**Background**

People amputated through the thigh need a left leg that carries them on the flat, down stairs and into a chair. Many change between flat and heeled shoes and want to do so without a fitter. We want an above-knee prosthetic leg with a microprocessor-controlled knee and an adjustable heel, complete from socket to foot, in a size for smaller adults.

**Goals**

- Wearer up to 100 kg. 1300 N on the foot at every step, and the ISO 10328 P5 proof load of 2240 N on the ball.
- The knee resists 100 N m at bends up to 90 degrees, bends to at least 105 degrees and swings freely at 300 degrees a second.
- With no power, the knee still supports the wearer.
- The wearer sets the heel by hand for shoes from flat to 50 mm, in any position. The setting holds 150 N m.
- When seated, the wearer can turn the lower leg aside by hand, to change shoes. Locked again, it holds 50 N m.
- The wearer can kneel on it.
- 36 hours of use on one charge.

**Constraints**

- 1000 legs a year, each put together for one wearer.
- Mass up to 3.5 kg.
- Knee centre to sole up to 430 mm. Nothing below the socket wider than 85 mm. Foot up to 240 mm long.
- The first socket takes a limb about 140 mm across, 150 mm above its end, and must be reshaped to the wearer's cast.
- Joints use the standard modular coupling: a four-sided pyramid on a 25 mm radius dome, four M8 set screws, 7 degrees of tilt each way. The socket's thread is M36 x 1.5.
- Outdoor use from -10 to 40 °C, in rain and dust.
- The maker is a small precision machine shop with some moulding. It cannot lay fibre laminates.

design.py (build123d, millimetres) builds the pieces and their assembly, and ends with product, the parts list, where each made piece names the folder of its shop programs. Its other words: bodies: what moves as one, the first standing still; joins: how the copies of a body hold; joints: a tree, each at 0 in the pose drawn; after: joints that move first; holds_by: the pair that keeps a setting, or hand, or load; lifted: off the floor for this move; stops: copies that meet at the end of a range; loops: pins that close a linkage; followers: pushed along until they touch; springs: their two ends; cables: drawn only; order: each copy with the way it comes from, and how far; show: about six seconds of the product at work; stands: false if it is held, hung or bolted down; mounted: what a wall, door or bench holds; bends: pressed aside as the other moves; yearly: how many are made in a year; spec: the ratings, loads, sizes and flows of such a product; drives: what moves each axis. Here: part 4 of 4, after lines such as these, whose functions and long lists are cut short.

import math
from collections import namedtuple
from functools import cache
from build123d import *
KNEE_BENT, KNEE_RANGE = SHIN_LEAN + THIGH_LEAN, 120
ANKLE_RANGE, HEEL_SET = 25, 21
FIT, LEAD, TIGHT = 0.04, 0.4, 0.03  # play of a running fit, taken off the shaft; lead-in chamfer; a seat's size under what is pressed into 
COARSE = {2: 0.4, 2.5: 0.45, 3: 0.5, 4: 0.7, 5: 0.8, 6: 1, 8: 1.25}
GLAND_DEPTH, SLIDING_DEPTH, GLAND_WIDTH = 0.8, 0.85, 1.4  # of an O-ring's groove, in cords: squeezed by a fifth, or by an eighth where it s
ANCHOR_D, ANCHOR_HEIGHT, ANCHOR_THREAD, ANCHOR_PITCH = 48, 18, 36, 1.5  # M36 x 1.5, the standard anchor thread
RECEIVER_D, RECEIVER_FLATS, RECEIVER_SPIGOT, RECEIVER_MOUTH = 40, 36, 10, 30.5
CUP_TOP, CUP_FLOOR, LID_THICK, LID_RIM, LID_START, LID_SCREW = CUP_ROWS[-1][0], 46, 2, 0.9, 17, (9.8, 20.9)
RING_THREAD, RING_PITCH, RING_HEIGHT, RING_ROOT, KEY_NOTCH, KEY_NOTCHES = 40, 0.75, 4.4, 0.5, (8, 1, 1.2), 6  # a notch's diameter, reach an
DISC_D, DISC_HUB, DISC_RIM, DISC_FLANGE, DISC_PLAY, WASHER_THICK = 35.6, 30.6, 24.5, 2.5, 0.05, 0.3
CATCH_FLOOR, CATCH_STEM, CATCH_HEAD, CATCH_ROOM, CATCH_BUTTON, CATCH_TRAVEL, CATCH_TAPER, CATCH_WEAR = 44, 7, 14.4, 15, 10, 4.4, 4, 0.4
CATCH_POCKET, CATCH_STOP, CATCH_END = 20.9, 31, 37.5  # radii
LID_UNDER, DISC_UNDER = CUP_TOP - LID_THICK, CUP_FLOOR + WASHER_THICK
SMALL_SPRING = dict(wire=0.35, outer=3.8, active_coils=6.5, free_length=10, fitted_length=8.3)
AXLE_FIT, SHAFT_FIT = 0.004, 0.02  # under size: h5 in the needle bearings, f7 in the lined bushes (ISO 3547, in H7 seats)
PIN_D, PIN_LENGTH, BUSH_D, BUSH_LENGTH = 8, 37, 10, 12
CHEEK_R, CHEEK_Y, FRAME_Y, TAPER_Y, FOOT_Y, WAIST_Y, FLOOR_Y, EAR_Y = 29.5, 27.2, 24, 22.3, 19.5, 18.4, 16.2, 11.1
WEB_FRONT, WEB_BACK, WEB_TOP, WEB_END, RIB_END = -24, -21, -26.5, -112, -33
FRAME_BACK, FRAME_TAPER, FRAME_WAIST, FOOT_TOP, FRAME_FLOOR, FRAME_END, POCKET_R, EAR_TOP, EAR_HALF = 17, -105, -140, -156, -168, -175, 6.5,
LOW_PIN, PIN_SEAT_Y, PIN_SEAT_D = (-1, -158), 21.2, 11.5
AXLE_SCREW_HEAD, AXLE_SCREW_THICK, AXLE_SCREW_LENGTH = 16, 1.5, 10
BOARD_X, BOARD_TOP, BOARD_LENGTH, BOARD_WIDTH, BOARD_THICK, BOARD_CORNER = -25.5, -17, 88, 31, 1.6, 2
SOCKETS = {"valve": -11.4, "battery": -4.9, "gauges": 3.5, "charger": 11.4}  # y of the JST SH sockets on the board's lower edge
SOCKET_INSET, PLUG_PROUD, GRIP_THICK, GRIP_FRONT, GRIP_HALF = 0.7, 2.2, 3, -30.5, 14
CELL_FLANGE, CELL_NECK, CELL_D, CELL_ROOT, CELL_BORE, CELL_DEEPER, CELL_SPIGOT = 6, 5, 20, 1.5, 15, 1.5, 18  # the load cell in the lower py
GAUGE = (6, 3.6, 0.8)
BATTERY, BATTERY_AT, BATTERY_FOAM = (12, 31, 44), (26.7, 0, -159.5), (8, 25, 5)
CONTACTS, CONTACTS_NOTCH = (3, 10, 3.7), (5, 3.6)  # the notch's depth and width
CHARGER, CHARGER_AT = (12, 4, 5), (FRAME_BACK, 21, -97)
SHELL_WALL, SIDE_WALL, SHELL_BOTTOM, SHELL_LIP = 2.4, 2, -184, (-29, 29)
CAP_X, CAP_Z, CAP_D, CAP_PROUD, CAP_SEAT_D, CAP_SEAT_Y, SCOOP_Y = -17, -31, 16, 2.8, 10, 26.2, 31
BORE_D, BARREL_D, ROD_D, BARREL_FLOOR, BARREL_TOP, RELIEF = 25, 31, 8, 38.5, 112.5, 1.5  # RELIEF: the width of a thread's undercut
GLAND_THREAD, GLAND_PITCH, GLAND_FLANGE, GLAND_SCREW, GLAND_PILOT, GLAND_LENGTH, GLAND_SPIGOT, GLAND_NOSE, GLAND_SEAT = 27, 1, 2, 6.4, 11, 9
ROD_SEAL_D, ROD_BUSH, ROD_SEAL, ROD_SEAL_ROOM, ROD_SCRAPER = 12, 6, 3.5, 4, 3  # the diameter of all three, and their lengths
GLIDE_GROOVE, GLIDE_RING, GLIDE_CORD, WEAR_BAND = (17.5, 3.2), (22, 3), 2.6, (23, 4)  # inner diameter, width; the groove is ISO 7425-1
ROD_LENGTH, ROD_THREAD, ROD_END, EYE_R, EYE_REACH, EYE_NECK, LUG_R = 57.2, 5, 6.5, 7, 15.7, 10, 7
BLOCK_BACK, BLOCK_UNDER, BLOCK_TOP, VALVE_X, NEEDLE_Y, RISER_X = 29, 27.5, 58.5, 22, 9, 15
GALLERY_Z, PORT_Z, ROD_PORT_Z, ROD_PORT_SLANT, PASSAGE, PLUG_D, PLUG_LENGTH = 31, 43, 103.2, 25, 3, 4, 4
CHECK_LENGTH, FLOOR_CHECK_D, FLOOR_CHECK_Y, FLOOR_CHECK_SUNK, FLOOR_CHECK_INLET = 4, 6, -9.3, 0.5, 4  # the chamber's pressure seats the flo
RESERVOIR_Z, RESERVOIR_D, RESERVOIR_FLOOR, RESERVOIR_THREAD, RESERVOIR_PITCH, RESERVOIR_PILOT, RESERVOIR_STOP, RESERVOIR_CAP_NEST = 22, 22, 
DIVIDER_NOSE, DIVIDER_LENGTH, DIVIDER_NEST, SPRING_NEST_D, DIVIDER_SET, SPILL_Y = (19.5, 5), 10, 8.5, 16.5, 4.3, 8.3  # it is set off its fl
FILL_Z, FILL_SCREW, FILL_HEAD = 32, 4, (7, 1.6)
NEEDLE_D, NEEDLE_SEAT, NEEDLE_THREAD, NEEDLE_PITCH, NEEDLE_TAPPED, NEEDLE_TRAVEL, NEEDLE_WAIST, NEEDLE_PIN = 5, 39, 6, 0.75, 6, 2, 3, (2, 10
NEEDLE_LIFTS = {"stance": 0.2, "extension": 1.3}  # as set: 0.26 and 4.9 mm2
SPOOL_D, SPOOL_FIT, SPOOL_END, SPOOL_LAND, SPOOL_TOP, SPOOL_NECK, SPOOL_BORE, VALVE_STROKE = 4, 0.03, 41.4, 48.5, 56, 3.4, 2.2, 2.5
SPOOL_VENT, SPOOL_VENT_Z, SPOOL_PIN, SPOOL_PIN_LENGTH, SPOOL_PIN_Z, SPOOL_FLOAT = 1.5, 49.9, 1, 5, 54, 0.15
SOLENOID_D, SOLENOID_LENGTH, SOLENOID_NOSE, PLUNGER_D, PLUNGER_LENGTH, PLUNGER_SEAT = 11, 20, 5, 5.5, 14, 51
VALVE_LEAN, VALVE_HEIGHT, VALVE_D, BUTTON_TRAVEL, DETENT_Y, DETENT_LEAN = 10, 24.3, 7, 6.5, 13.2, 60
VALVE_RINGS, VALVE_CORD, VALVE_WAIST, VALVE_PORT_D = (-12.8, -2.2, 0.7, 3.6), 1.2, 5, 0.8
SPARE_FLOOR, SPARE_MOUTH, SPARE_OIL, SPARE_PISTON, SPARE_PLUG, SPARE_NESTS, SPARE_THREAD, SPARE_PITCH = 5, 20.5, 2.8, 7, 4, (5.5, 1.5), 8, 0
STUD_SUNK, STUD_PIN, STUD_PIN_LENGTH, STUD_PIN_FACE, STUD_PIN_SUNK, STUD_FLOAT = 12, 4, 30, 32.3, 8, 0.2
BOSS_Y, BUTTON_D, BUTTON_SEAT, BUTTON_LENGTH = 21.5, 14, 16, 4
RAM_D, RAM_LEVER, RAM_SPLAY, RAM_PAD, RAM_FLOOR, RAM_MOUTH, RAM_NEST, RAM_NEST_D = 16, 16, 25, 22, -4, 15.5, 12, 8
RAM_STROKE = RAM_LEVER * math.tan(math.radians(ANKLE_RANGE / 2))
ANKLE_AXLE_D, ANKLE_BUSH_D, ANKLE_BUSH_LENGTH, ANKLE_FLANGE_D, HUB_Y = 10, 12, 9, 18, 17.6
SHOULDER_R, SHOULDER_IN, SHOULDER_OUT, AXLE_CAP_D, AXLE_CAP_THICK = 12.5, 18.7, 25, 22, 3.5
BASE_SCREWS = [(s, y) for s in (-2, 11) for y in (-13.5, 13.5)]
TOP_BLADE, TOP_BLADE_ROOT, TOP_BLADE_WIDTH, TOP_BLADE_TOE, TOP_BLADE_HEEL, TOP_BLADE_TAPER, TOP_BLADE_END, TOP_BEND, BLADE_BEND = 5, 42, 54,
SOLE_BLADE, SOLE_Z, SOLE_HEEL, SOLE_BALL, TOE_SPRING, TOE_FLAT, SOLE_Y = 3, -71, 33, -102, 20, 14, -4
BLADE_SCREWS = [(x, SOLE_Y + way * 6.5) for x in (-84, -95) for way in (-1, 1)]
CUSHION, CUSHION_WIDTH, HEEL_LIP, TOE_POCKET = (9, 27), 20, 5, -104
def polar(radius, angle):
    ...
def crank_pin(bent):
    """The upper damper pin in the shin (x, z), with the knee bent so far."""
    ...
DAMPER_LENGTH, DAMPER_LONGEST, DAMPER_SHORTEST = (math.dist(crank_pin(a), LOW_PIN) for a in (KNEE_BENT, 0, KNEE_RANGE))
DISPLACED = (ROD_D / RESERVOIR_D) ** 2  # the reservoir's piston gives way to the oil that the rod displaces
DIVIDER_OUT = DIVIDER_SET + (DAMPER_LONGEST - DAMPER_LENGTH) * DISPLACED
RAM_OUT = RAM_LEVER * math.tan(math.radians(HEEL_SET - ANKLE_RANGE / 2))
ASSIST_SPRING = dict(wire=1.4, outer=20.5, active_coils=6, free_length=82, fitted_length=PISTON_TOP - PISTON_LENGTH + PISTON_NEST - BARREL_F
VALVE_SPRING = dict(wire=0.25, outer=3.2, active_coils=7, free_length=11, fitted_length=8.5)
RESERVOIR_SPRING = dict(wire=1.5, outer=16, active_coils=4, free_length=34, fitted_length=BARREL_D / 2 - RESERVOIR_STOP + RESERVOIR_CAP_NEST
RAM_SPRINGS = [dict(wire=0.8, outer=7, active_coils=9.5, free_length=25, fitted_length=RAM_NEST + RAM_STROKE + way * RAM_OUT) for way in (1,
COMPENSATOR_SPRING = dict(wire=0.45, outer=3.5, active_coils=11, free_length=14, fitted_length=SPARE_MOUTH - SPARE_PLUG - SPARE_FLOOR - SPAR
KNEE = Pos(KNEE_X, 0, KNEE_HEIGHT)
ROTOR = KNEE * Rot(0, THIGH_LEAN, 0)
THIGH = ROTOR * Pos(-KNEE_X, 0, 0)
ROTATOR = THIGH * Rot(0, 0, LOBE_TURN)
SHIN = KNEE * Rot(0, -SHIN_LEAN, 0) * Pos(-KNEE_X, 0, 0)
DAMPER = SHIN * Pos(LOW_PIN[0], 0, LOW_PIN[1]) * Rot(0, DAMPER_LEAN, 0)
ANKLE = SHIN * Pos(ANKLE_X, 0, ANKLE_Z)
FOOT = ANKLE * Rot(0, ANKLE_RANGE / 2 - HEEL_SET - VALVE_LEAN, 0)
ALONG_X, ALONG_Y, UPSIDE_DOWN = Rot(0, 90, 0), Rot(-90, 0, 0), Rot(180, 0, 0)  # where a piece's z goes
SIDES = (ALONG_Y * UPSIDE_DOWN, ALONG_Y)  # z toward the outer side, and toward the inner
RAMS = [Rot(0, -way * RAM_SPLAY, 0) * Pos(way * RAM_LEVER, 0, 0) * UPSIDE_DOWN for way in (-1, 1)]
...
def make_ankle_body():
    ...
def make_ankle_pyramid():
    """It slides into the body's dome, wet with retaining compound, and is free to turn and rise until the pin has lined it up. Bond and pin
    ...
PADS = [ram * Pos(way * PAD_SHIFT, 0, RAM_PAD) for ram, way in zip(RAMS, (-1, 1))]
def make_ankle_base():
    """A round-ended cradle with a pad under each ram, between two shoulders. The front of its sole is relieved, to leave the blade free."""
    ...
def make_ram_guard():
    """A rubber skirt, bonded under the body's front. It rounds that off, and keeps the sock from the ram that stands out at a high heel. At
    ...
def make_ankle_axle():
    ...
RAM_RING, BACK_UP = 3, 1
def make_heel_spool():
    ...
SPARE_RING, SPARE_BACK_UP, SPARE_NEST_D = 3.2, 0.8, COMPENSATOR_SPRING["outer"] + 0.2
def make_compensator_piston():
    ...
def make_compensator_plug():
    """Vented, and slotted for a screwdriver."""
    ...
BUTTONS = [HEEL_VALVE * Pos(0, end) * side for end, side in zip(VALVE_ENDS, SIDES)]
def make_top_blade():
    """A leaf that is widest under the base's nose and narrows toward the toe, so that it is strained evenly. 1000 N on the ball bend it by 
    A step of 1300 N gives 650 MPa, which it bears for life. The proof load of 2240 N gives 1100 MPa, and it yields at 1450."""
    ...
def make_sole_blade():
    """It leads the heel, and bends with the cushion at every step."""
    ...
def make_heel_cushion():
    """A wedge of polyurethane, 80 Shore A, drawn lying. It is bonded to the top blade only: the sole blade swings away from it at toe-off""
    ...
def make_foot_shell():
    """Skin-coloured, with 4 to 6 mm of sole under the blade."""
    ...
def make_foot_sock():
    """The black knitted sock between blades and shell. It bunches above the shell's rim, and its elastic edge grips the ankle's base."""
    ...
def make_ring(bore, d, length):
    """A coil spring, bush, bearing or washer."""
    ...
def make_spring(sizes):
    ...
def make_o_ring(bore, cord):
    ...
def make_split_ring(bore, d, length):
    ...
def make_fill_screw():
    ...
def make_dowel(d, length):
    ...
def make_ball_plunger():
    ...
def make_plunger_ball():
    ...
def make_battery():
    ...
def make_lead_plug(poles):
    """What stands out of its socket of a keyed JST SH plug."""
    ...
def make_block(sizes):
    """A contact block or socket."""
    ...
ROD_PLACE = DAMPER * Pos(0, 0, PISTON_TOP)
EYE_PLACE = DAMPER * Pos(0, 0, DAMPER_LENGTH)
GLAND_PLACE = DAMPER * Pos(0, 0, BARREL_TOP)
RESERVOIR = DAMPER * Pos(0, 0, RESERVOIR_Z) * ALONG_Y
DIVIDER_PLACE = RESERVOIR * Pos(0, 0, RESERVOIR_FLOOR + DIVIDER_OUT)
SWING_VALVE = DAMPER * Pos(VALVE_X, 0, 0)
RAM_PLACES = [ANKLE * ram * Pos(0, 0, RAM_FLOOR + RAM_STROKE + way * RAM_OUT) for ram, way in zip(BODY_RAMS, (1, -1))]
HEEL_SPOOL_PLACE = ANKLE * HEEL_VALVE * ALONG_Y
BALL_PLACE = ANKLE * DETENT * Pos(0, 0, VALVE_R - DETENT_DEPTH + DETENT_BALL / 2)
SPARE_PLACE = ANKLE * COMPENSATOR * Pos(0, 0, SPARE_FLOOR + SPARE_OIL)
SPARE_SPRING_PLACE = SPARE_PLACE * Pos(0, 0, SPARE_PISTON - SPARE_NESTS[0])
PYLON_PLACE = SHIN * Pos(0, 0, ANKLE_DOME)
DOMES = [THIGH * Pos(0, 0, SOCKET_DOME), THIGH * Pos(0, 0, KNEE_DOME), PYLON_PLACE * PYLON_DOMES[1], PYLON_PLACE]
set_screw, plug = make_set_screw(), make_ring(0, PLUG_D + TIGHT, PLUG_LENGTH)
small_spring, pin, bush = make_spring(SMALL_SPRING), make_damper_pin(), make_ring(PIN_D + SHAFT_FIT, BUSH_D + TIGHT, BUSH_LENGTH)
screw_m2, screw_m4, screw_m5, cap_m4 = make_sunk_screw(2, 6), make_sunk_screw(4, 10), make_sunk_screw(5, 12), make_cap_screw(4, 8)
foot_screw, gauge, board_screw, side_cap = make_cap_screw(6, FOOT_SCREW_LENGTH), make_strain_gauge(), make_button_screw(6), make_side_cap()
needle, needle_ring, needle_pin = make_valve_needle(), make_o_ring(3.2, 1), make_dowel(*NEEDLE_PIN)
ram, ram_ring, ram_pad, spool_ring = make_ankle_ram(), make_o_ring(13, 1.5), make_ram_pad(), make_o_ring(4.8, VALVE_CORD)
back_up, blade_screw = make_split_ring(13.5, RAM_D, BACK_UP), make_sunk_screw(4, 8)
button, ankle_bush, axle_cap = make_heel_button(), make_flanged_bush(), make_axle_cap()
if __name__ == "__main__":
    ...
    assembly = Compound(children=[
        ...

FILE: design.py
        SHIN * BOARD * make_control_board(),  # Control board-1
        *[SHIN * BOARD * Pos(x, y, BOARD_THICK) * board_screw for x, y in BOARD_HOLES],  # Board screw
        *[SHIN * PLUG_PLACES[name] * make_lead_plug(2) for name in ("valve", "charger")],  # Two-pole plug
        SHIN * PLUG_PLACES["battery"] * make_lead_plug(3),  # Battery plug-1
        SHIN * PLUG_PLACES["gauges"] * make_lead_plug(6),  # Gauge plug-1
        SHIN * Pos(0, 0, WEB_END - GRIP_THICK) * make_cable_grip(),  # Cable grip-1
        SHIN * make_knee_shell(),  # Knee shell-1
        SHIN * make_outer_shell_side(),  # Outer shell side-1
        SHIN * make_inner_shell_side(),  # Inner shell side-1
        SHIN * make_kneeling_pad(),  # Kneeling pad-1
        SHIN * Pos(SHELL_LIP[0], 0, SHELL_LIP[1] - 0.3) * make_dust_lip(),  # Dust lip-1
        *[SHIN * Pos(CAP_X, 0, CAP_Z) * side * Pos(0, 0, CAP_SEAT_Y) * cap_m4 for side in SIDES],  # Cap screw
        *[SHIN * Pos(CAP_X, 0, CAP_Z) * side * Pos(0, 0, SCOOP_Y) * side_cap for side in SIDES],  # Side cap
        SHIN * make_battery_cover(),  # Battery cover-1
        SHIN * Pos(BATTERY_AT) * make_battery(),  # Battery-1
        SHIN * Pos(FRAME_BACK, 0, CONTACTS_Z) * ALONG_X * make_battery_foam(),  # Battery foam-1
        SHIN * Pos(FRAME_BACK, 0, CONTACTS_Z) * ALONG_X * make_block(CONTACTS),  # Battery contacts-1
        SHIN * Pos(CHARGER_AT) * ALONG_X * make_block(CHARGER),  # Charging socket-1
        DAMPER * make_damper_body(),  # Damper body-1
        *[DAMPER * place * plug for place in PLUGS],  # Sealing plug
        DAMPER * CHECKS[0] * make_ring(PASSAGE, FLOOR_CHECK_D + TIGHT, CHECK_LENGTH),  # Floor check valve-1
        DAMPER * CHECKS[1] * make_ring(1.8, PLUG_D + TIGHT, CHECK_LENGTH),  # Check valve-1
        *[DAMPER * place * needle for place in NEEDLE_PLACES],  # Valve needle
        *[DAMPER * place * Pos(0, 0, NEEDLE_RING) * needle_ring for place in NEEDLE_PLACES],  # Needle seal
        *[DAMPER * place * needle_pin for place in NEEDLE_PINS],  # Needle pin
        DAMPER * FILL_PORT * make_fill_screw(),  # Fill screw-1
        *[DAMPER * side * Pos(0, 0, EAR_Y - 10.1) * make_ring(PIN_D + SHAFT_FIT, BUSH_D + TIGHT, 10) for side in SIDES],  # Lug bush
        SWING_VALVE * make_solenoid(),  # Solenoid-1
        SWING_VALVE * make_solenoid_plunger(),  # Solenoid plunger-1
        SWING_VALVE * make_swing_spool(),  # Swing spool-1
        SWING_VALVE * Pos(0, -SPOOL_PIN_LENGTH / 2, SPOOL_PIN_Z) * ALONG_Y * make_dowel(SPOOL_PIN, SPOOL_PIN_LENGTH),  # Spool pin-1
        SWING_VALVE * make_valve_sleeve(),  # Valve sleeve-1
        SWING_VALVE * Pos(0, 0, PLUNGER_TOP) * make_spring(VALVE_SPRING),  # Valve spring-1
        DIVIDER_PLACE * make_reservoir_piston(),  # Reservoir piston-1
        DIVIDER_PLACE * Pos(0, 0, DIVIDER_RING) * make_o_ring(19, 1.5),  # Reservoir seal-1
        DIVIDER_PLACE * Pos(0, 0, DIVIDER_LENGTH - DIVIDER_NEST) * make_spring(RESERVOIR_SPRING),  # Reservoir spring-1
        RESERVOIR * Pos(0, 0, HALF) * make_reservoir_cap(),  # Reservoir cap-1
        DAMPER * Pos(0, 0, BARREL_FLOOR) * make_spring(ASSIST_SPRING),  # Extension spring-1
        GLAND_PLACE * make_damper_gland(),  # Damper gland-1
        GLAND_PLACE * Pos(0, 0, -GLAND_LENGTH) * make_ring(ROD_D + SHAFT_FIT, ROD_SEAL_D + TIGHT, ROD_BUSH),  # Rod bush-1
        GLAND_PLACE * Pos(0, 0, ROD_SEAL_TOP) * make_rod_seal(),  # Rod seal-1
        GLAND_PLACE * Pos(0, 0, SCRAPER_SEAT) * make_rod_scraper(),  # Rod scraper-1
        GLAND_PLACE * Pos(0, 0, GLAND_RING) * make_o_ring(25, GLAND_CORD),  # Barrel seal-1
        ROD_PLACE * Pos(0, 0, PISTON_RING) * make_o_ring(17, GLIDE_CORD),  # Piston O-ring-1
        ROD_PLACE * Pos(0, 0, PISTON_RING - GLIDE_RING[1] / 2) * make_ring(GLIDE_RING[0], BORE_D, GLIDE_RING[1]),  # Glide ring-1
        ROD_PLACE * Pos(0, 0, BAND_TOP - WEAR_BAND[1]) * make_split_ring(WEAR_BAND[0], BORE_D - FIT, WEAR_BAND[1]),  # Wear band-1
        ROD_PLACE * make_damper_piston(),  # Damper piston-1
        ROD_PLACE * make_damper_rod(),  # Damper rod-1
        EYE_PLACE * make_rod_eye(),  # Rod eye-1
        EYE_PLACE * ALONG_Y * Pos(0, 0, -BUSH_LENGTH / 2) * bush,  # Eye bush-1
        PYLON_PLACE * make_pylon(),  # Pylon-1
        ANKLE * make_ankle_body(),  # Ankle body-1
        *[ANKLE * side * Pos(0, 0, HUB_Y) * ankle_bush for side in SIDES],  # Ankle bush
        *[place * ram for place in RAM_PLACES],  # Ankle ram
        *[place * Pos(0, 0, RAM_RING) * ram_ring for place in RAM_PLACES],  # Ram seal
        *[place * Pos(0, 0, RAM_RING + GLAND_WIDTH * 1.5 / 2) * back_up for place in RAM_PLACES],  # Back-up ring
        ANKLE * BODY_RAMS[0] * Pos(0, 0, RAM_FLOOR) * make_spring(RAM_SPRINGS[0]),  # Front ram spring-1
        ANKLE * BODY_RAMS[1] * Pos(0, 0, RAM_FLOOR) * make_spring(RAM_SPRINGS[1]),  # Rear ram spring-1
        ANKLE * BODY_RAMS[0] * make_ram_guard(),  # Ram guard-1
        HEEL_SPOOL_PLACE * make_heel_spool(),  # Heel spool-1
        *[HEEL_SPOOL_PLACE * Pos(0, 0, z) * spool_ring for z in VALVE_RINGS],  # Spool seal
        *[ANKLE * place * button for place in BUTTONS],  # Heel button
        *[ANKLE * place * Pos(0, 0, BUTTON_LENGTH) * screw_m4 for place in BUTTONS],  # Sunk screw M4
        ANKLE * DETENT * Pos(0, 0, VALVE_D / 2) * make_ball_plunger(),  # Ball plunger-1
        BALL_PLACE * make_plunger_ball(),  # Plunger ball-1
        SPARE_PLACE * make_compensator_piston(),  # Compensator piston-1
        SPARE_PLACE * Pos(0, 0, SPARE_RING) * make_o_ring(5.2, 1),  # Compensator seal-1
        SPARE_PLACE * Pos(0, 0, SPARE_RING + GLAND_WIDTH / 2) * make_split_ring(5.3, VALVE_D, SPARE_BACK_UP),  # Compensator back-up ring-1
        SPARE_SPRING_PLACE * make_spring(COMPENSATOR_SPRING),  # Compensator spring-1
        ANKLE * COMPENSATOR * Pos(0, 0, SPARE_MOUTH - SPARE_PLUG) * make_compensator_plug(),  # Compensator plug-1
        ANKLE * ANKLE_TOP * make_ankle_pyramid(),  # Ankle pyramid-1
        ANKLE * STUD_PIN_PLACE * make_dowel(STUD_PIN, STUD_PIN_LENGTH),  # Pyramid pin-1
        FOOT * make_ankle_base(),  # Ankle base-1
        *[FOOT * place * ram_pad for place in PADS],  # Ram pad
        FOOT * ALONG_Y * make_ankle_axle(),  # Ankle axle-1
        *[FOOT * side * Pos(0, 0, SHOULDER_OUT) * axle_cap for side in SIDES],  # Axle cap
        *[FOOT * side * Pos(0, 0, SHOULDER_OUT + AXLE_CAP_THICK) * screw_m5 for side in SIDES],  # Sunk screw M5
        FOOT * make_top_blade(),  # Top blade-1
        *[FOOT * BASE_SOLE * Pos(s, y, -TOP_BLADE) * UPSIDE_DOWN * screw_m5 for s, y in BASE_SCREWS],  # Base screw
        FOOT * Pos(0, SOLE_Y + CUSHION_WIDTH / 2, 0) * SIDES[0] * make_heel_cushion(),  # Heel cushion-1
        FOOT * make_sole_blade(),  # Sole blade-1
        *[FOOT * Pos(x, y, SOLE_Z) * UPSIDE_DOWN * blade_screw for x, y in BLADE_SCREWS],  # Blade screw
        FOOT * make_foot_sock(),  # Foot sock-1
        FOOT * make_foot_shell(),  # Foot shell-1
    ])


# ======== The product

def at(place, x=0.0, y=0.0, z=0.0):
    return [round(v, 3) for v in (place * Pos(x, y, z)).position]


def way(place, direction=UP):
    return [round(v, 5) for v in (place * Pos(direction)).position - place.position]


def copies(name, *numbers):
    return [f"{name}-{n}" for n in numbers]


def put(names, place, direction, travel):
    return {"put": [names] if isinstance(names, str) else names, "from": way(place, direction), "travel": travel}


def first(name):
    return {"put": [name]}


def group(name, *steps):
    return {"group": name, "steps": list(steps)}


def both_sides(name, outer, place, travel):
    return [put(f"{name}-{outer + k}", place, direction, travel) for k, direction in enumerate((OUTWARD, INWARD))]

def set_screws(joint):
    return [put(f"Set screw-{4 * joint + k + 1}", DOMES[joint] * screw, UP, 18) for k, screw in enumerate(SET_SCREWS)]


def made(material, finish, **more):
    return {"material": material, "finish": finish, **more}


def thread(male, d, pitch, start, end):
    return {"male": male, "d": d, "pitch": pitch, "from": list(start), "to": list(end)}


def tapped_in(holes):
    return [thread(False, h.d, h.pitch, h.at, Vector(h.at) + Vector(h.along) * h.depth) for h in holes if h.kind in ("tap", "thread")]


def spring(copy, place, sizes, fixed, moving):
    return {"copy": copy, "from": [fixed, at(place)], "to": [moving, at(place, z=sizes["fitted_length"])]}


def bend(angle):
    """The knee bent so far from straight, with the reservoir's piston where the oil puts it."""
    return {"knee": angle - KNEE_BENT, "reservoir": (DAMPER_LENGTH - math.dist(crank_pin(angle), LOW_PIN)) * DISPLACED}


def lead(d, *points):
    """A cable in the shin; a point may name another body and its place first."""
    points = [p if isinstance(p[0], str) else ("shin", SHIN, p) for p in points]
    spots = [Vector(at(place, *p)) for _, place, p in points]
    ways = [(spots[min(k + 1, len(spots) - 1)] - spots[max(k - 1, 0)]).normalized() for k in range(len(spots))]
    return {"d": d, "finish": "black rubber", "through": [[p[0], list(spot), [round(v, 3) for v in heading]] for p, spot, heading in zip(points, spots, ways)]}


ALU, STAINLESS, TEMPERED = "aluminium 7075-T6", "stainless steel 303", "alloy steel 42CrMo4"  # the rubber is polyurethane
# The six adapters are of stainless steel, as the standard ones are. Hardened and tempered to 34 HRC they yield at 850 MPa: the set screws' tips press them with 500 at most.
ADAPTER, ADAPTER_HRC = "stainless steel 420", 34
SILVER, BLACK, CHARCOAL = "#d3d6da paint", "#1c1d1f anodised aluminium", "#43464a anodised aluminium"
MADE = {
    "Socket": made("PA6", SILVER),
    "Socket anchor": made(ALU, BLACK, threads=tapped_in(ANCHOR_HOLES + ANCHOR_TAPS)),
    "Socket plate": made(ALU, BLACK),
    "End pad": made("rubber", "#d8d4cc rubber"),
    "Socket receiver": made(ADAPTER, "polished stainless steel", threads=[thread(True, ANCHOR_THREAD, ANCHOR_PITCH, (0, 0, RECEIVER_TOP + 2.5), (0, 0, RECEIVER_TOP + RECEIVER_SPIGOT))]),
    "Rotator disc": made(ADAPTER, "stainless steel"),
    "Rotator cup": made(TEMPERED, "#6b6f78 paint", threads=tapped_in([CUP_THREAD] + CUP_HOLES + CUP_SET_HOLES)),  # steel, as it is a four-screw receiver too
    "Rotator ring": made(TEMPERED, "blackened steel", threads=[thread(True, RING_THREAD, RING_PITCH, (0, 0, CUP_TOP - RING_HEIGHT), (0, 0, CUP_TOP))]),
    "Rotator washer": made("phosphor bronze", "bronze"),
    "Rotator top washer": made("phosphor bronze", "bronze"),
    "Rotator catch": made(TEMPERED, "blackened steel"),
    "Small spring": made("stainless steel 304", "stainless steel"),
    "Rotator lid": made("stainless steel 304", "blackened steel"),
    "Top pyramid": made(ADAPTER, "blackened steel"),
    "Knee rotor": made(ALU, BLACK),
    "Knee frame": made(ALU, "#c9cdd1 anodised aluminium"),
    "Knee axle": made("bearing steel 100Cr6", "steel"),
    "Extension bumper": made("rubber", "black rubber"),
    "Damper pin": made("stainless steel 420", "stainless steel"),
    "Lower pyramid": made(ADAPTER, "stainless steel", threads=tapped_in(LOW_MOUNT_HOLES)),
    "Control board": made("FR4", "green"),
    "Cable grip": made("rubber", "black rubber"),
    "Battery foam": made("foam", "black rubber"),
    "Knee shell": made("PC-ABS", SILVER),
    "Kneeling pad": made("rubber", "#2b2f2f rubber"),
    "Dust lip": made("rubber", "black rubber"),
    "Side cap": made("acetal (POM)", "black plastic"),
    "Battery cover": made("PC-ABS", SILVER),
    "Damper body": made(ALU, CHARCOAL, threads=tapped_in(CYLINDER + RESERVOIR_BORES + SOLENOID_PORT + OIL_WAYS)),
    "Valve needle": made(STAINLESS, "stainless steel", threads=[thread(True, NEEDLE_THREAD, NEEDLE_PITCH, (0, 0, NEEDLE_THREAD_FROM), (0, 0, NEEDLE_TOP))]),
    "Swing spool": made("stainless steel 420", "stainless steel"),
    "Valve sleeve": made("brass C360", "brass"),
    "Valve spring": made("stainless steel 304", "stainless steel"),
    "Reservoir piston": made("acetal (POM)", "white plastic"),
    "Reservoir spring": made("spring steel", "steel"),
    "Reservoir cap": made(ALU, BLACK, threads=[thread(True, RESERVOIR_THREAD, RESERVOIR_PITCH, (0, 0, -RESERVOIR_STOP), (0, 0, -CAP_RELIEF))]),
    "Extension spring": made("spring steel", "steel"),
    "Damper gland": made(ALU, BLACK, threads=[thread(True, GLAND_THREAD, GLAND_PITCH, (0, 0, -GLAND_SCREW), (0, 0, -GLAND_SEAT[1]))]),
    "Damper piston": made(TEMPERED, "steel", threads=tapped_in(PISTON_HOLES)),
    "Damper rod": made(TEMPERED, "chrome", threads=[thread(True, ROD_THREAD, COARSE[ROD_THREAD], (0, 0, end), (0, 0, relief)) for end, relief in zip(ROD_ENDS, (-RELIEF, ROD_LENGTH + RELIEF))]),
    "Rod eye": made(TEMPERED, "nickel", threads=tapped_in(EYE_HOLES)),
    "Pylon": made(ADAPTER, "polished stainless steel"),
    "Ankle body": made(ALU, CHARCOAL, threads=tapped_in(COMPENSATOR_HOLES + ANKLE_HOLES)),
    "Ankle pyramid": made(ADAPTER, "stainless steel"),
    "Ankle ram": made("stainless steel 420", "blackened steel"),
    "Front ram spring": made("spring steel", "steel"),
    "Rear ram spring": made("spring steel", "steel"),
    "Heel spool": made(STAINLESS, "stainless steel"),
    "Heel button": made(ALU, BLACK),
    "Compensator piston": made("brass C360", "brass"),
    "Compensator spring": made("stainless steel 304", "stainless steel"),
    "Compensator plug": made(ALU, CHARCOAL, threads=[thread(True, SPARE_THREAD, SPARE_PITCH, (0, 0, 0), (0, 0, SPARE_PLUG))]),
    "Ankle base": made(ALU, BLACK),
    "Ram pad": made("stainless steel 420", "stainless steel"),
    "Ankle axle": made("stainless steel 420", "stainless steel"),
    "Axle cap": made(ALU, BLACK),
    "Top blade": made(TEMPERED, "blackened steel"),
    "Heel cushion": made("rubber", "#2f6fc0 rubber"),
    "Sole blade": made("spring steel", "blackened steel"),
    "Foot shell": made("rubber", "#e0ab88 rubber"),
    "End block": made("PA6", "white plastic"),
    "Inner shell side": made("PC-ABS", SILVER),
    "Outer shell side": made("PC-ABS", SILVER),
    "Ram guard": made("rubber NBR", "#26282b rubber"),
}
SOLENOID = "tubular pull solenoid 11 x 20, wet armature, 3.7 V 2.5 W at 25% duty, 1.4 N at 2.5 mm, with its face seal"  # 0.85 N warm on a low cell, against 0.5 N of spring
BALL_PLUNGER = "spring ball plunger M4 x 9, ball 2.5, 6 to 12 N"
BOUGHT = {
    "Air valve": {"bought": "prosthetic expulsion valve, 12 mm", "material": "PA6", "finish": "white plastic", "grams": 3},
    "Anchor screw": {"bought": "ISO4762 M5x14"},
    "Plate screw": {"bought": "ISO10642 M5x12"},
    "Set screw": {"bought": "ISO4026 M8x12", "finish": "stainless steel"},
    "Lid screw": {"bought": "ISO10642 M2x6", "finish": "stainless steel"},
    "Cap screw": {"bought": "ISO4762 M4x8", "finish": "stainless steel"},
    "Front mount screw": {"bought": "ISO4762 M4x12 12.9", "finish": "blackened steel"},
    "Rear mount screw": {"bought": "ISO4762 M5x12 12.9", "finish": "blackened steel"},
    "Mount dowel": {"bought": "ISO2338 5x10"},
    "Needle pin": {"bought": "ISO2338 2x10"},
    "Fill screw": {"bought": "sealing screw M4x4, head 7 x 1.6, with an NBR ring under its head", "material": "steel", "finish": "stainless steel", "grams": 0.8,
                   "threads": [thread(True, FILL_SCREW, COARSE[FILL_SCREW], (0, 0, 0), (0, 0, -FILL_SCREW))]},
    "Needle bearing": {"bought": "sealed needle bearing HK1216-2RS, 12 x 18 x 16", "material": "steel", "finish": "steel", "grams": 11},
    "Thrust washer": {"bought": "polymer thrust washer 12 x 24 x 1.5", "material": "acetal (POM)", "finish": "dark grey plastic", "grams": 0.7},
    "Magnet": {"bought": "MAGNET 10x5"},
    "Spool pin": {"bought": "ISO2338 1x5"},
    "Axle screw": {"bought": "wafer-head socket screw M6x10, head 16 x 1.5", "material": "steel", "finish": "stainless steel", "grams": 4.5, "threads": [thread(True, 6, 1, (0, 0, 0), (0, 0, -AXLE_SCREW_LENGTH))]},
    "Strain gauge": {"bought": "waterproof encapsulated strain gauge, T half bridge 1 kohm, 6 x 3.6", "material": "polyimide", "finish": "#b8742a plastic", "grams": 0.05},
    "Pyramid screw": {"bought": "ISO4762 M6x14"},
    "Sunk screw M4": {"bought": "ISO10642 M4x10", "finish": "stainless steel"},
    "Sunk screw M5": {"bought": "ISO10642 M5x12", "finish": "blackened steel"},
    "Base screw": {"bought": "ISO10642 M5x12"},
    "Board screw": {"bought": "ISO7380 M2.5x6"},
    "Battery": {"bought": "sealed lithium-ion battery 3.7 V 1800 mAh, 12 x 31 x 44, with protection circuit, thermistor and three contact pads", "finish": "#2c5fa8 plastic", "grams": 36},
    "Battery contacts": {"bought": "spring-pin contact block, 3 poles, 2 A", "material": "PA6", "finish": "black plastic", "grams": 0.4},
    "Charging socket": {"bought": "sealed magnetic charging socket, 2 poles, 5 V 1 A, 12 x 4 x 5", "finish": "black plastic", "grams": 1},
    **{name: {"bought": f"JST SH plug, {poles} poles", "material": "PA6", "finish": "white plastic", "grams": 0.1} for name, poles in (("Two-pole plug", 2), ("Battery plug", 3), ("Gauge plug", 6))},
    "Foot sock": {"bought": "knitted prosthetic foot sock", "material": "fabric", "finish": "black fabric", "grams": 12},
    "Sealing plug": {"bought": "expanding sealing plug 4 x 4", "material": "steel", "finish": "stainless steel", "grams": 0.4},
    "Floor check valve": {"bought": "press-in disc check valve 6 x 4, bore 3", "material": "steel", "finish": "stainless steel", "grams": 0.7},
    "Check valve": {"bought": "press-in disc check valve 4 x 4, bore 1.8", "material": "steel", "finish": "stainless steel", "grams": 0.3},
    "Lug bush": {"bought": "PTFE-lined plain bush 8 x 10 x 10", "material": "bronze", "finish": "bronze", "grams": 2},
    "Eye bush": {"bought": "PTFE-lined plain bush 8 x 10 x 12", "material": "bronze", "finish": "bronze", "grams": 2.5},
    "Ankle bush": {"bought": "PTFE-lined flanged bush 10 x 12 x 9", "material": "bronze", "finish": "bronze", "grams": 3.5},
    "Solenoid": {"bought": SOLENOID, "material": "steel", "finish": "zinc steel", "grams": 11, "threads": [thread(True, 8, 0.75, (0, 0, BLOCK_TOP), (0, 0, BLOCK_TOP - SOLENOID_NOSE))]},
    "Solenoid plunger": {"bought": SOLENOID, "material": "steel", "finish": "steel", "grams": 1.8},
    "Ball plunger": {"bought": BALL_PLUNGER, "material": "steel", "finish": "stainless steel", "grams": 0.6, "threads": [thread(True, DETENT_D, COARSE[DETENT_D], (0, 0, DETENT_LENGTH), (0, 0, 0))]},
    "Plunger ball": {"bought": BALL_PLUNGER, "material": "steel", "finish": "stainless steel", "grams": 0.06},
    **{name: {"bought": f"ORING {size}", "material": "rubber NBR"} for name, size in
       {"Needle seal": "3.2x1", "Piston O-ring": "17x2.6", "Reservoir seal": "19x1.5", "Barrel seal": "25x1.5"}.items()},
    **{name: {"bought": f"ORING {size}", "material": "TPU"} for name, size in  # hydraulic polyurethane, 80 Shore A, greased: it bears 470 bar at gaps of 0.02, and runs over ports unharmed
       {"Spool seal": "4.8x1.2", "Ram seal": "13x1.5", "Compensator seal": "5.2x1"}.items()},
    "Glide ring": {"bought": "bronze-filled PTFE piston glide ring 22 x 25 x 3, 400 bar", "material": "PTFE", "finish": "#6b5a3c plastic", "grams": 1, "flexible": True},
    "Wear band": {"bought": "split bronze-filled PTFE wear band 23 x 25 x 4", "material": "PTFE", "finish": "#6b5a3c plastic", "grams": 0.9, "flexible": True},
    "Rod seal": {"bought": "polyurethane U-cup rod seal 8 x 12 x 3.5, 250 bar", "material": "TPU", "finish": "#2f6fc0 rubber", "grams": 0.2},
    "Rod scraper": {"bought": "steel-cased polyurethane rod scraper 8 x 12 x 3", "material": "TPU", "finish": "#2f6fc0 rubber", "grams": 0.4},
    "Rod bush": {"bought": "sintered bronze bush 8 x 12 x 6, ISO 2795", "material": "bronze", "finish": "bronze", "grams": 2.5},
    "Back-up ring": {"bought": "split PTFE back-up ring 13.5 x 16 x 1", "material": "PTFE", "finish": "white plastic", "grams": 0.12, "flexible": True},
    "Compensator back-up ring": {"bought": "split PTFE back-up ring 5.3 x 7 x 0.8", "material": "PTFE", "finish": "white plastic", "grams": 0.03, "flexible": True},
    "Pyramid pin": {"bought": "hardened dowel pin 4 x 30, ISO 8734", "material": "steel", "finish": "blackened steel", "grams": 3},
    "Blade screw": {"bought": "ISO10642 M4x8"},
}

LANE = (HALF + WAIST_Y) / 2  # between the damper and the frame
GRIP_UNDER = WEB_END - GRIP_THICK - 1


def from_board(y, side, z):
    """Out of a socket, through the grip and into the lane on one side."""
    return [(PLUG_X, y, PLUG_END), (PLUG_X, y, WEB_END + 1), (PLUG_X, y, GRIP_UNDER), (PLUG_X + 1.5, (y + side * LANE) / 2, z + 2), (WEB_BACK, side * LANE, z)]


def gauge_lead(turn):
    """Down in front of the damper, back over the floor between the screws' heads, and down the load cell's bore to its gauge."""
    x, y = polar(CELL_BORE / 2 - GAUGE[2] / 2, turn)
    lane, top, over = math.copysign(0.45 if x > 0 else 1.35, y), GAUGE_Z + GAUGE[0] / 2, FRAME_FLOOR + 1
    start = SOCKETS["gauges"] + lane
    return lead(0.8, (PLUG_X, start, PLUG_END), (PLUG_X, start, WEB_END + 1), (PLUG_X, start, GRIP_UNDER), (PLUG_X + 2, lane + 2, FRAME_WAIST + 10), (WEB_BACK, lane, FOOT_TOP - 2), (-FRAME_BACK, lane, over + 1),
                (-CELL_SPIGOT / 2 - 2, lane, over), (x - 2.5 if x > 0 else x - 1.5, lane, over - 0.5), (x, y / 2, FRAME_FLOOR - 3), (0.96 * x, 0.93 * y, top + 2.5), (x, y, top))


def battery_lead(k):
    """Plus, thermistor or minus, to the contacts."""
    x = FRAME_BACK - 3.5
    return lead(0.9, *from_board(SOCKETS["battery"] + k, -1, -131 - k), (-12, -LANE, -133 - k), (0, -LANE, -137 - k), (10, 0.3 - LANE, -147 - k), (x, -14, -155 - k), (x, -5 + k, -159 - k), (x, k, -163), (x, k, FRAME_FLOOR), (FRAME_BACK, k, CONTACTS_Z))


CABLES = [
    *map(battery_lead, (-1, 0, 1)),
    lead(1.4, *from_board(SOCKETS["valve"], -1, -123), (-12, -LANE, -120), ("damper", DAMPER, (0, -LANE, 62)), ("damper", DAMPER, (10, -16, 73)), ("damper", DAMPER, (18, -10, 74.5)), ("damper", DAMPER, (VALVE_X - 1.5, -5.3, 74.5))),
    lead(1.4, *from_board(SOCKETS["charger"], 1, -123), (-12, LANE, -119), (4, LANE, -110), (15, LANE, -101), (FRAME_BACK + CHARGER[2] / 2, CHARGER_AT[1] - CHARGER[1] / 2, CHARGER_AT[2])),
    *map(gauge_lead, GAUGE_TURNS),
]

GAUGE_COPIES, PYRAMID_SCREW_COPIES = (copies(name, 1, 2, 3, 4) for name in ("Strain gauge", "Pyramid screw"))
SHELL_SIDES = ["Outer shell side-1", "Inner shell side-1"]
PLATE_SCREW_COPIES = copies("Plate screw", *range(1, len(PLATE_SCREWS) + 1))
MOUNT_SCREW_COPIES = [*copies("Front mount screw", 1, 2), *copies("Rear mount screw", 1, 2)]
LEAD_PLUGS = [*copies("Two-pole plug", 1, 2), "Battery plug-1", "Gauge plug-1"]
ORDER = [  # All threads but those of the needles, the fill screw and the shell's screws are set with threadlocker.
    group("socket", first("Socket-1"), {"put": ["End block-1"], "path": [way(THIGH, (0, 0, 25)), way(THIGH, (35, 0, 215))]}, put("Socket anchor-1", THIGH, DOWN, 25),
          put("Socket plate-1", THIGH, UP, 240), put(PLATE_SCREW_COPIES, THIGH, UP, 240), put("End pad-1", THIGH, UP, 240),
          put("Air valve-1", THIGH * AIR_VALVE, UP, 20), put("Socket receiver-1", THIGH, DOWN, 25), put("Anchor screw-1", THIGH, INWARD, 60)),
    group("rotator", first("Rotator cup-1"), put("Rotator catch-1", THIGH, UP, 15), put(copies("Small spring", 1, 2), THIGH, UP, 15), put("Rotator washer-1", THIGH, UP, 15),
          put("Rotator disc-1", THIGH, UP, 15), put("Rotator top washer-1", THIGH, UP, 30), put("Rotator ring-1", THIGH, UP, 30), put("Rotator lid-1", THIGH, UP, 30), put(copies("Lid screw", 1, 2), THIGH, UP, 25)),
    *(group(f"needle {n}", first(f"Valve needle-{n}"), put(f"Needle seal-{n}", DAMPER, DOWN, 15)) for n in (1, 2)),
    group("divider", first("Reservoir piston-1"), put("Reservoir seal-1", DAMPER, OUTWARD, 15)),
    group("spool", first("Solenoid plunger-1"), put("Swing spool-1", DAMPER, DOWN, 15), put("Spool pin-1", DAMPER, INWARD, 10)),
    group("piston", first("Damper piston-1"), put("Piston O-ring-1", DAMPER, UP, 15), put("Glide ring-1", DAMPER, UP, 15), put("Wear band-1", DAMPER, DOWN, 10), put("Damper rod-1", DAMPER, UP, 15)),
    group("gland", first("Damper gland-1"), put("Barrel seal-1", DAMPER, DOWN, 15), put("Rod seal-1", DAMPER, DOWN, 15), put("Rod bush-1", DAMPER, DOWN, 10), put("Rod scraper-1", DAMPER, UP, 10)),
    group("eye", first("Rod eye-1"), put("Eye bush-1", DAMPER, INWARD, 20)),
    group("damper", first("Damper body-1"), put("Floor check valve-1", DAMPER, UP, 80), put("Check valve-1", DAMPER, BACK, 15), put("Valve sleeve-1", DAMPER, UP, 25),
          *(put(f"Sealing plug-{k + 1}", DAMPER * place, DOWN, 10) for k, place in enumerate(PLUGS)), *both_sides("Lug bush", 1, DAMPER, 20),
          put("@spool", DAMPER, UP, 25), put("Valve spring-1", DAMPER, UP, 25), put("Solenoid-1", DAMPER, UP, 30), put("@divider", DAMPER, INWARD, 35),
          put("Extension spring-1", DAMPER, UP, 80), put("@piston", DAMPER, UP, 40), put("@gland", DAMPER, UP, 70), put("@eye", DAMPER, UP, 20),
          put("@needle 1", DAMPER, UP, 25), put("@needle 2", DAMPER, UP, 25), *both_sides("Needle pin", 1, DAMPER, 15),
          put("Fill screw-1", DAMPER, BACK, 10),  # after filling, with the rod out and a gauge behind the reservoir's piston; its spring then charges the oil
          put("Reservoir spring-1", DAMPER, INWARD, 35), put("Reservoir cap-1", DAMPER, INWARD, 15)),
    group("rotor", first("Knee rotor-1"), *both_sides("Needle bearing", 1, ROTOR, 25), put("Magnet-1", ROTOR * MAGNET, UP, 10), put("@damper", ROTOR, BACK, 40), put("Damper pin-1", ROTOR, INWARD, 45),
          put("Mount dowel-1", ROTOR, UP, 15), put("Top pyramid-1", ROTOR, UP, 15), put(MOUNT_SCREW_COPIES, ROTOR, UP, 25), *both_sides("Thrust washer", 1, ROTOR, 10)),
    group("shell", first("Knee shell-1"), put(SHELL_SIDES[0], SHIN, OUTWARD, 20), put(SHELL_SIDES[1], SHIN, INWARD, 20), put("Kneeling pad-1", SHIN, FORE, 15), put("Dust lip-1", SHIN, UP, 10)),
    group("cover", first("Battery cover-1"), put("Battery-1", SHIN, FORE, 25)),
    group("load cell", first("Lower pyramid-1"), *({"put": [name], "path": [way(SHIN * place, (-2, 0, 0)), way(SHIN, (0, 0, 16))]} for name, place in zip(GAUGE_COPIES, GAUGES))),
    group("knee", first("Knee frame-1"), put("Extension bumper-1", SHIN, UP, 35), put("@load cell", SHIN, DOWN, 15), put(PYRAMID_SCREW_COPIES, SHIN, UP, 30),
          {"put": ["@rotor"], "path": [way(SHIN, (0, 0, 4)), way(SHIN, (70, 0, 0))]}, put("Knee axle-1", SHIN, INWARD, 60), *both_sides("Axle screw", 1, SHIN, 15), put("Damper pin-2", SHIN, INWARD, 40),
          put("Cable grip-1", SHIN, FORE, 15), put(["Battery contacts-1", "Charging socket-1"], SHIN, BACK, 15), put("Battery foam-1", SHIN, BACK, 15),
          put("Control board-1", SHIN, FORE, 25), put(copies("Board screw", 1, 2, 3, 4), SHIN, FORE, 20), put(LEAD_PLUGS, SHIN, DOWN, 5), put("@shell", SHIN, FORE, 80), *both_sides("Cap screw", 1, SHIN, 20),
          *both_sides("Side cap", 1, SHIN, 12), put("@cover", SHIN, BACK, 30)),
    *(group(f"ram {n}", first(f"Ankle ram-{n}"), put(f"Back-up ring-{n}", RAM_PLACES[n - 1], DOWN, 10), put(f"Ram seal-{n}", RAM_PLACES[n - 1], DOWN, 10)) for n in (1, 2)),
    group("heel valve", first("Heel spool-1"), put("Spool seal-2", ANKLE, INWARD, 20), put("Spool seal-3", ANKLE, INWARD, 20), put("Spool seal-4", ANKLE, INWARD, 15), put("Spool seal-1", ANKLE, OUTWARD, 15)),
    group("compensator", first("Compensator piston-1"), put("Compensator back-up ring-1", ANKLE, FORE, 10), put("Compensator seal-1", ANKLE, FORE, 10)),
    group("ankle", first("Ankle body-1"), put("Ankle pyramid-1", ANKLE, UP, 20), put("Pyramid pin-1", ANKLE, BACK, 40), *both_sides("Ankle bush", 1, ANKLE, 20),
          put("Front ram spring-1", RAM_PLACES[0], UP, 30), put("Rear ram spring-1", RAM_PLACES[1], UP, 30), put("@ram 1", RAM_PLACES[0], UP, 30), put("@ram 2", RAM_PLACES[1], UP, 30),
          put("Ram guard-1", RAM_PLACES[0], UP, 20)),
    group("foot", first("Ankle base-1"), *(put(f"Ram pad-{k + 1}", FOOT * ram, DOWN, 10) for k, ram in enumerate(RAMS)),
          put("@ankle", FOOT, UP, 40), put("Ankle axle-1", FOOT, INWARD, 60), *both_sides("Axle cap", 1, FOOT, 10), *both_sides("Sunk screw M5", 1, FOOT, 18),
          put("@heel valve", ANKLE, OUTWARD, 45), *both_sides("Heel button", 1, ANKLE, 12), *both_sides("Sunk screw M4", 1, ANKLE, 18), put(["Ball plunger-1", "Plunger ball-1"], ANKLE * DETENT, UP, 25),
          put("@compensator", ANKLE, BACK, 25), put("Compensator spring-1", ANKLE, BACK, 25), put("Compensator plug-1", ANKLE, BACK, 15),  # after filling, with the button pushed
          put("Top blade-1", FOOT * BASE_SOLE, DOWN, 15), put(copies("Base screw", 1, 2, 3, 4), FOOT * BASE_SOLE, DOWN, 20), put("Heel cushion-1", FOOT, DOWN, 15), put("Sole blade-1", FOOT, DOWN, 15),
          put(copies("Blade screw", 1, 2, 3, 4), FOOT, DOWN, 15), put("Foot sock-1", FOOT, DOWN, 90), put("Foot shell-1", FOOT, (-0.9, 0, -0.44), 180)),
    first("@socket"), put("@rotator", THIGH, DOWN, 25), *set_screws(0), put("@knee", THIGH, DOWN, 25), *set_screws(1),
    put("Pylon-1", SHIN, DOWN, 25), *set_screws(2), put("@foot", SHIN, DOWN, 25), *set_screws(3),
]

product = {
    "name": "Above-knee prosthetic leg with a microprocessor knee and an adjustable heel",
    "yearly": 1000,
    "pieces": {**{name: {"folder": name.lower().replace(" ", "_"), **piece} for name, piece in MADE.items()}, **BOUGHT},
    "bodies": {
        "socket": ["Socket-1", "End block-1", "Air valve-1", "Socket anchor-1", "Anchor screw-1", "Socket plate-1", *PLATE_SCREW_COPIES, "End pad-1", "Socket receiver-1", *copies("Set screw", 1, 2, 3, 4), "Rotator disc-1"],
        "thigh": ["Rotator cup-1", "Rotator washer-1", "Rotator top washer-1", "Rotator ring-1", "Rotator lid-1", *copies("Lid screw", 1, 2), *copies("Small spring", 1, 2), *copies("Set screw", 5, 6, 7, 8), "Top pyramid-1",
                  *MOUNT_SCREW_COPIES, "Mount dowel-1", "Knee rotor-1", *copies("Needle bearing", 1, 2), *copies("Thrust washer", 1, 2), "Magnet-1", "Damper pin-1"],
        "catch": ["Rotator catch-1"],
        "shin": ["Knee frame-1", "Knee axle-1", *copies("Axle screw", 1, 2), "Damper pin-2", "Extension bumper-1", *GAUGE_COPIES, *PYRAMID_SCREW_COPIES, "Battery contacts-1",
                 "Lower pyramid-1", "Control board-1", *copies("Board screw", 1, 2, 3, 4), *LEAD_PLUGS, "Cable grip-1", "Battery foam-1", "Knee shell-1", *SHELL_SIDES, "Kneeling pad-1", "Dust lip-1", *copies("Cap screw", 1, 2),
                 *copies("Side cap", 1, 2), "Battery cover-1", "Battery-1", "Charging socket-1", "Pylon-1", *copies("Set screw", *range(9, 17)),
                 "Ankle body-1", *copies("Ankle bush", 1, 2), "Ball plunger-1", "Front ram spring-1", "Rear ram spring-1", "Ram guard-1", "Ankle pyramid-1", "Pyramid pin-1", "Compensator spring-1", "Compensator plug-1"],
        "damper": ["Damper body-1", *copies("Sealing plug", *range(1, len(PLUGS) + 1)), "Floor check valve-1", "Check valve-1", *copies("Lug bush", 1, 2),
                   "Valve sleeve-1", "Solenoid-1", "Valve spring-1", "Reservoir spring-1", "Reservoir cap-1", "Extension spring-1", "Damper gland-1", "Rod bush-1", "Rod seal-1", "Rod scraper-1", "Barrel seal-1",
                   *copies("Needle pin", 1, 2), "Fill screw-1"],
        **{f"{name} needle": [f"Valve needle-{k + 1}", f"Needle seal-{k + 1}"] for k, name in enumerate(NEEDLE_LIFTS)},
        "rod": ["Damper rod-1", "Damper piston-1", "Piston O-ring-1", "Glide ring-1", "Wear band-1", "Rod eye-1", "Eye bush-1"],
        "swing spool": ["Swing spool-1", "Spool pin-1", "Solenoid plunger-1"],
        "divider": ["Reservoir piston-1", "Reservoir seal-1"],
        "heel spool": ["Heel spool-1", *copies("Spool seal", 1, 2, 3, 4), *copies("Heel button", 1, 2), *copies("Sunk screw M4", 1, 2)],
        "detent": ["Plunger ball-1"],
        "front ram": ["Ankle ram-1", "Ram seal-1", "Back-up ring-1"],
        "rear ram": ["Ankle ram-2", "Ram seal-2", "Back-up ring-2"],
        "compensator": ["Compensator piston-1", "Compensator seal-1", "Compensator back-up ring-1"],
        "foot": ["Ankle base-1", *copies("Ram pad", 1, 2), "Ankle axle-1", *copies("Axle cap", 1, 2), *copies("Sunk screw M5", 1, 2), "Top blade-1", *copies("Base screw", 1, 2, 3, 4),
                 "Heel cushion-1", "Sole blade-1", *copies("Blade screw", 1, 2, 3, 4), "Foot sock-1", "Foot shell-1"],
    },
    "joins": [
        *([a, b, "glue"] for a, b in (("End pad-1", "End block-1"), ("Air valve-1", "Socket-1"), ("Magnet-1", "Knee rotor-1"), ("Extension bumper-1", "Knee frame-1"), ("Kneeling pad-1", "Knee shell-1"),
                                      ("Battery contacts-1", "Knee frame-1"), ("Dust lip-1", "Knee shell-1"), ("Battery foam-1", "Knee frame-1"), ("Cable grip-1", "Knee frame-1"),
                                      ("Charging socket-1", "Knee frame-1"), ("Heel cushion-1", "Top blade-1"), *((name, "Lower pyramid-1") for name in GAUGE_COPIES),
                                      ("End block-1", "Socket-1"), ("Socket anchor-1", "End block-1"), ("Socket plate-1", "End block-1"), *((name, "Knee shell-1") for name in SHELL_SIDES),
                                      ("Ankle pyramid-1", "Ankle body-1"), ("Ram guard-1", "Ankle body-1"))),
        *([a, b, "press"] for b, pressed in {
            "Knee rotor-1": [*copies("Needle bearing", 1, 2), "Damper pin-1", "Mount dowel-1"], "Knee frame-1": ["Damper pin-2", "Knee axle-1"], "Solenoid plunger-1": ["Spool pin-1"],
            "Damper body-1": [*copies("Sealing plug", *range(1, len(PLUGS) + 1)), "Floor check valve-1", "Check valve-1", "Valve sleeve-1", *copies("Lug bush", 1, 2), *copies("Needle pin", 1, 2)],
            "Rod eye-1": ["Eye bush-1"], "Damper gland-1": ["Rod bush-1", "Rod scraper-1"],
            "Ankle body-1": [*copies("Ankle bush", 1, 2), "Pyramid pin-1"], "Ankle base-1": copies("Ram pad", 1, 2)}.items() for a in pressed),
        ["Foot shell-1", "Sole blade-1", "snap"], ["Battery-1", "Battery cover-1", "snap"], ["Battery cover-1", "Knee frame-1", "snap"],
        *([cap, side, "snap"] for cap, side in zip(copies("Side cap", 1, 2), SHELL_SIDES)),
    ],
    "joints": [  # The four pyramids tilt 7 degrees each way at the fitting, and their set screws then clamp them. They stand fixed here
        {"name": "rotator button", "type": "slide", "on": "thigh", "moves": "catch", "at": at(ROTATOR, 0, CATCH_STOP, DISC_UNDER), "axis": way(ROTATOR, OUTWARD), "range": [0, CATCH_TRAVEL]},
        {"name": "rotator", "type": "hinge", "on": "socket", "moves": "thigh", "at": at(THIGH, z=DISC_UNDER + DISC_FLANGE / 2), "axis": way(THIGH), "after": {"rotator button": CATCH_TRAVEL}, "holds_by": ["Rotator catch-1", "Rotator disc-1"]},
        {"name": "knee", "type": "hinge", "on": "thigh", "moves": "shin", "at": at(KNEE), "axis": list(OUTWARD), "range": [-KNEE_BENT, KNEE_RANGE - KNEE_BENT],
         "holds_by": ["Glide ring-1", "Damper body-1"], "lifted": True},  # the oil under this ring brakes the knee but doesn't lock it, and the spring straightens it
        {"name": "damper swing", "type": "hinge", "on": "shin", "moves": "damper", "at": at(DAMPER), "axis": list(INWARD)},
        {"name": "damper stroke", "type": "slide", "on": "damper", "moves": "rod", "at": at(GLAND_PLACE), "axis": way(DAMPER), "range": [DAMPER_SHORTEST - DAMPER_LENGTH, DAMPER_LONGEST - DAMPER_LENGTH]},
        {"name": "swing valve", "type": "slide", "on": "damper", "moves": "swing spool", "at": at(SWING_VALVE, z=PLUNGER_SEAT), "axis": way(DAMPER), "range": [0, VALVE_STROKE]},

        *({"name": f"{name} needle", "type": "screw", "on": "damper", "moves": f"{name} needle", "at": at(DAMPER * place, z=NEEDLE_THREAD_FROM + 3), "axis": way(DAMPER), "pitch": NEEDLE_PITCH,
           "range": [-360 * lift / NEEDLE_PITCH, 360 * (NEEDLE_TRAVEL - lift) / NEEDLE_PITCH], "holds_by": [f"Needle seal-{k + 1}", "Damper body-1"]}
          for k, (place, (name, lift)) in enumerate(zip(NEEDLE_PLACES, NEEDLE_LIFTS.items()))),
        {"name": "reservoir", "type": "slide", "on": "damper", "moves": "divider", "at": at(DIVIDER_PLACE, z=DIVIDER_RING), "axis": list(INWARD),
         "range": [-DIVIDER_OUT, HALF - RESERVOIR_STOP - RESERVOIR_FLOOR - DIVIDER_OUT - DIVIDER_LENGTH], "holds_by": "load"},
        {"name": "heel button", "type": "slide", "on": "shin", "moves": "heel spool", "at": at(HEEL_SPOOL_PLACE), "axis": list(INWARD), "range": [0, BUTTON_TRAVEL], "holds_by": ["Plunger ball-1", "Heel spool-1"]},
        {"name": "detent", "type": "slide", "on": "shin", "moves": "detent", "at": at(BALL_PLACE), "axis": way(BALL_PLACE), "range": [0, DETENT_STROKE]},
        {"name": "ankle", "type": "hinge", "on": "shin", "moves": "foot", "at": at(ANKLE), "axis": list(INWARD), "range": [HEEL_SET - ANKLE_RANGE, HEEL_SET], "after": {"heel button": BUTTON_TRAVEL},
         "holds_by": ["Spool seal-2", "Ankle body-1"], "lifted": True},  # it is the oil that this ring shuts in that holds the ankle
        *({"name": f"{name} ram", "type": "slide", "on": "shin", "moves": f"{name} ram", "at": at(place, z=RAM_RING), "axis": way(place), "range": [-RAM_STROKE - out, RAM_STROKE - out]}
          for name, place, out in zip(("front", "rear"), RAM_PLACES, (RAM_OUT, -RAM_OUT))),
        {"name": "compensator", "type": "slide", "on": "shin", "moves": "compensator", "at": at(SPARE_PLACE, z=SPARE_RING), "axis": way(SPARE_PLACE),
         "range": [-SPARE_OIL, SPARE_MOUTH - SPARE_PLUG - SPARE_FLOOR - SPARE_OIL - SPARE_PISTON], "holds_by": "load"},
    ],
    "loops": [{"between": ["rod", "thigh"], "at": at(EYE_PLACE), "axis": list(INWARD)}],
    "followers": [*({"joint": f"{name} ram", "between": [f"Ankle ram-{n}", f"Ram pad-{n}"], "toward": 1} for name, n in (("front", 1), ("rear", 2))),
                  {"joint": "detent", "between": ["Plunger ball-1", "Heel spool-1"], "toward": -1}],
    "bends": [["Ram guard-1", "Ankle base-1"], ["Foot sock-1", "Ram guard-1"]],
    # The ankle stops when a pad has pushed its ram onto the floor of the bore.
    "stops": [{"joint": "knee", "at": -KNEE_BENT, "between": ["Knee rotor-1", "Extension bumper-1"]}, {"joint": "knee", "at": KNEE_RANGE - KNEE_BENT, "between": ["Knee rotor-1", "Knee frame-1"]},
              {"joint": "ankle", "at": HEEL_SET, "between": ["Ankle ram-1", "Ram pad-1"]}, {"joint": "ankle", "at": HEEL_SET - ANKLE_RANGE, "between": ["Ankle ram-2", "Ram pad-2"]},
              *({"joint": f"{name} needle", "at": 360 * (NEEDLE_TRAVEL - lift) / NEEDLE_PITCH, "between": [f"Valve needle-{k + 1}", f"Needle pin-{k + 1}"]} for k, (name, lift) in enumerate(NEEDLE_LIFTS.items()))],
    "springs": [*(spring(f"Small spring-{k + 1}", ROTATOR * place, SMALL_SPRING, "thigh", "catch") for k, place in enumerate(CATCH_SPRINGS)),
                spring("Valve spring-1", SWING_VALVE * Pos(0, 0, PLUNGER_TOP), VALVE_SPRING, "swing spool", "damper"),
                spring("Extension spring-1", DAMPER * Pos(0, 0, BARREL_FLOOR), ASSIST_SPRING, "damper", "rod"),
                spring("Reservoir spring-1", DIVIDER_PLACE * Pos(0, 0, DIVIDER_LENGTH - DIVIDER_NEST), RESERVOIR_SPRING, "divider", "damper"),
                spring("Compensator spring-1", SPARE_SPRING_PLACE, COMPENSATOR_SPRING, "compensator", "shin"),
                *(spring(f"{name.title()} ram spring-1", ANKLE * ram * Pos(0, 0, RAM_FLOOR), sizes, "shin", f"{name} ram") for name, ram, sizes in zip(("front", "rear"), BODY_RAMS, RAM_SPRINGS))],
    # The controller moves only the swing valve. The wearer's hip moves the knee, and the damper brakes it.
    "drives": [{"joint": "swing valve", "by": ["Solenoid-1", "Solenoid plunger-1"], "rated": 1.4, "peak": 2.5, "speed": 200}],
    # Rails: the battery gives 3.7 V, 0.7 A at most, through its contacts and a resetting fuse to the board; its regulator gives 3.0 V, 30 mA, to the processor, radio and sensors; the charging socket brings 5 V, 0.26 A,
    # to the charger, which the processor stops when the battery's thermistor reads hot or cold.
    # The solenoid (3.7 V, 0.67 A to pull in, then pulsed to half) is switched by a transistor with a freewheel diode, through the valve lead. The two gauge bridges (3.0 V, 3 mA each) reach their amplifiers
    # through the four gauge leads, and a transistor cuts them off while the leg sleeps. The fitter sets the thresholds, zeroes the gauges and puts the leg to sleep by radio; the inertial sensor wakes it.
    # The knee's angle sensor, the inertial sensor and the sounder are on the board. Such a leg has no stop button: without current the valve shuts.
    "cables": CABLES,
    "order": ORDER,
    "show": [{"move": {"swing valve": VALVE_STROKE, **bend(60)}, "seconds": 0.8}, {"move": {"swing valve": 0, **bend(110)}, "seconds": 1}, {"move": {"rotator button": CATCH_TRAVEL}, "seconds": 0.3},
             {"move": {"rotator": 80}, "seconds": 0.8}, {"move": {"rotator": 0}, "seconds": 0.8}, {"move": {"rotator button": 0, "heel button": BUTTON_TRAVEL}, "seconds": 0.3},
             {"move": {"ankle": HEEL_SET}, "seconds": 0.6}, {"move": bend(0), "seconds": 1}, {"move": {**bend(KNEE_BENT), "ankle": 0}, "seconds": 0.6}, {"move": {"heel button": 0}, "seconds": 0.3}],
    "stands": False,
    "mounted": ["Socket-1"],  # it hangs on the wearer's limb by suction
    "spec": {"grams": 2900, "volts": 3.7, "run_hours": 36,
             # A wearer of 100 kg: 1300 N at every step, and the proof load of ISO 10328 P5 on the ball.
             "loads": [{"on": "Sole blade-1", "newtons": 2240, "way": list(UP), "at": at(FOOT, SOLE_BALL, SOLE_Y, SOLE_Z)}, {"in": "Damper body-1", "bar": 150}, {"in": "Ankle body-1", "bar": 470},
                       {"joint": "knee", "newton_metres": 100}, {"joint": "ankle", "newton_metres": 150}, {"joint": "rotator", "newton_metres": 50}],
             "flows": [{"of": "oil", "bar": 470, "in": at(ANKLE * BODY_RAMS[0], z=RAM_FLOOR + 2), "out": at(ANKLE * BODY_RAMS[1], z=RAM_FLOOR + 2), "open": {"heel button": BUTTON_TRAVEL}, "shut": {"heel button": 0}, "bore": 0.8},
                       {"of": "oil", "bar": 150, "in": at(DAMPER, z=PORT_Z), "out": at(RESERVOIR, z=RESERVOIR_FLOOR + 0.6), "open": {"swing valve": VALVE_STROKE}, "bore": 1.5}]},
}
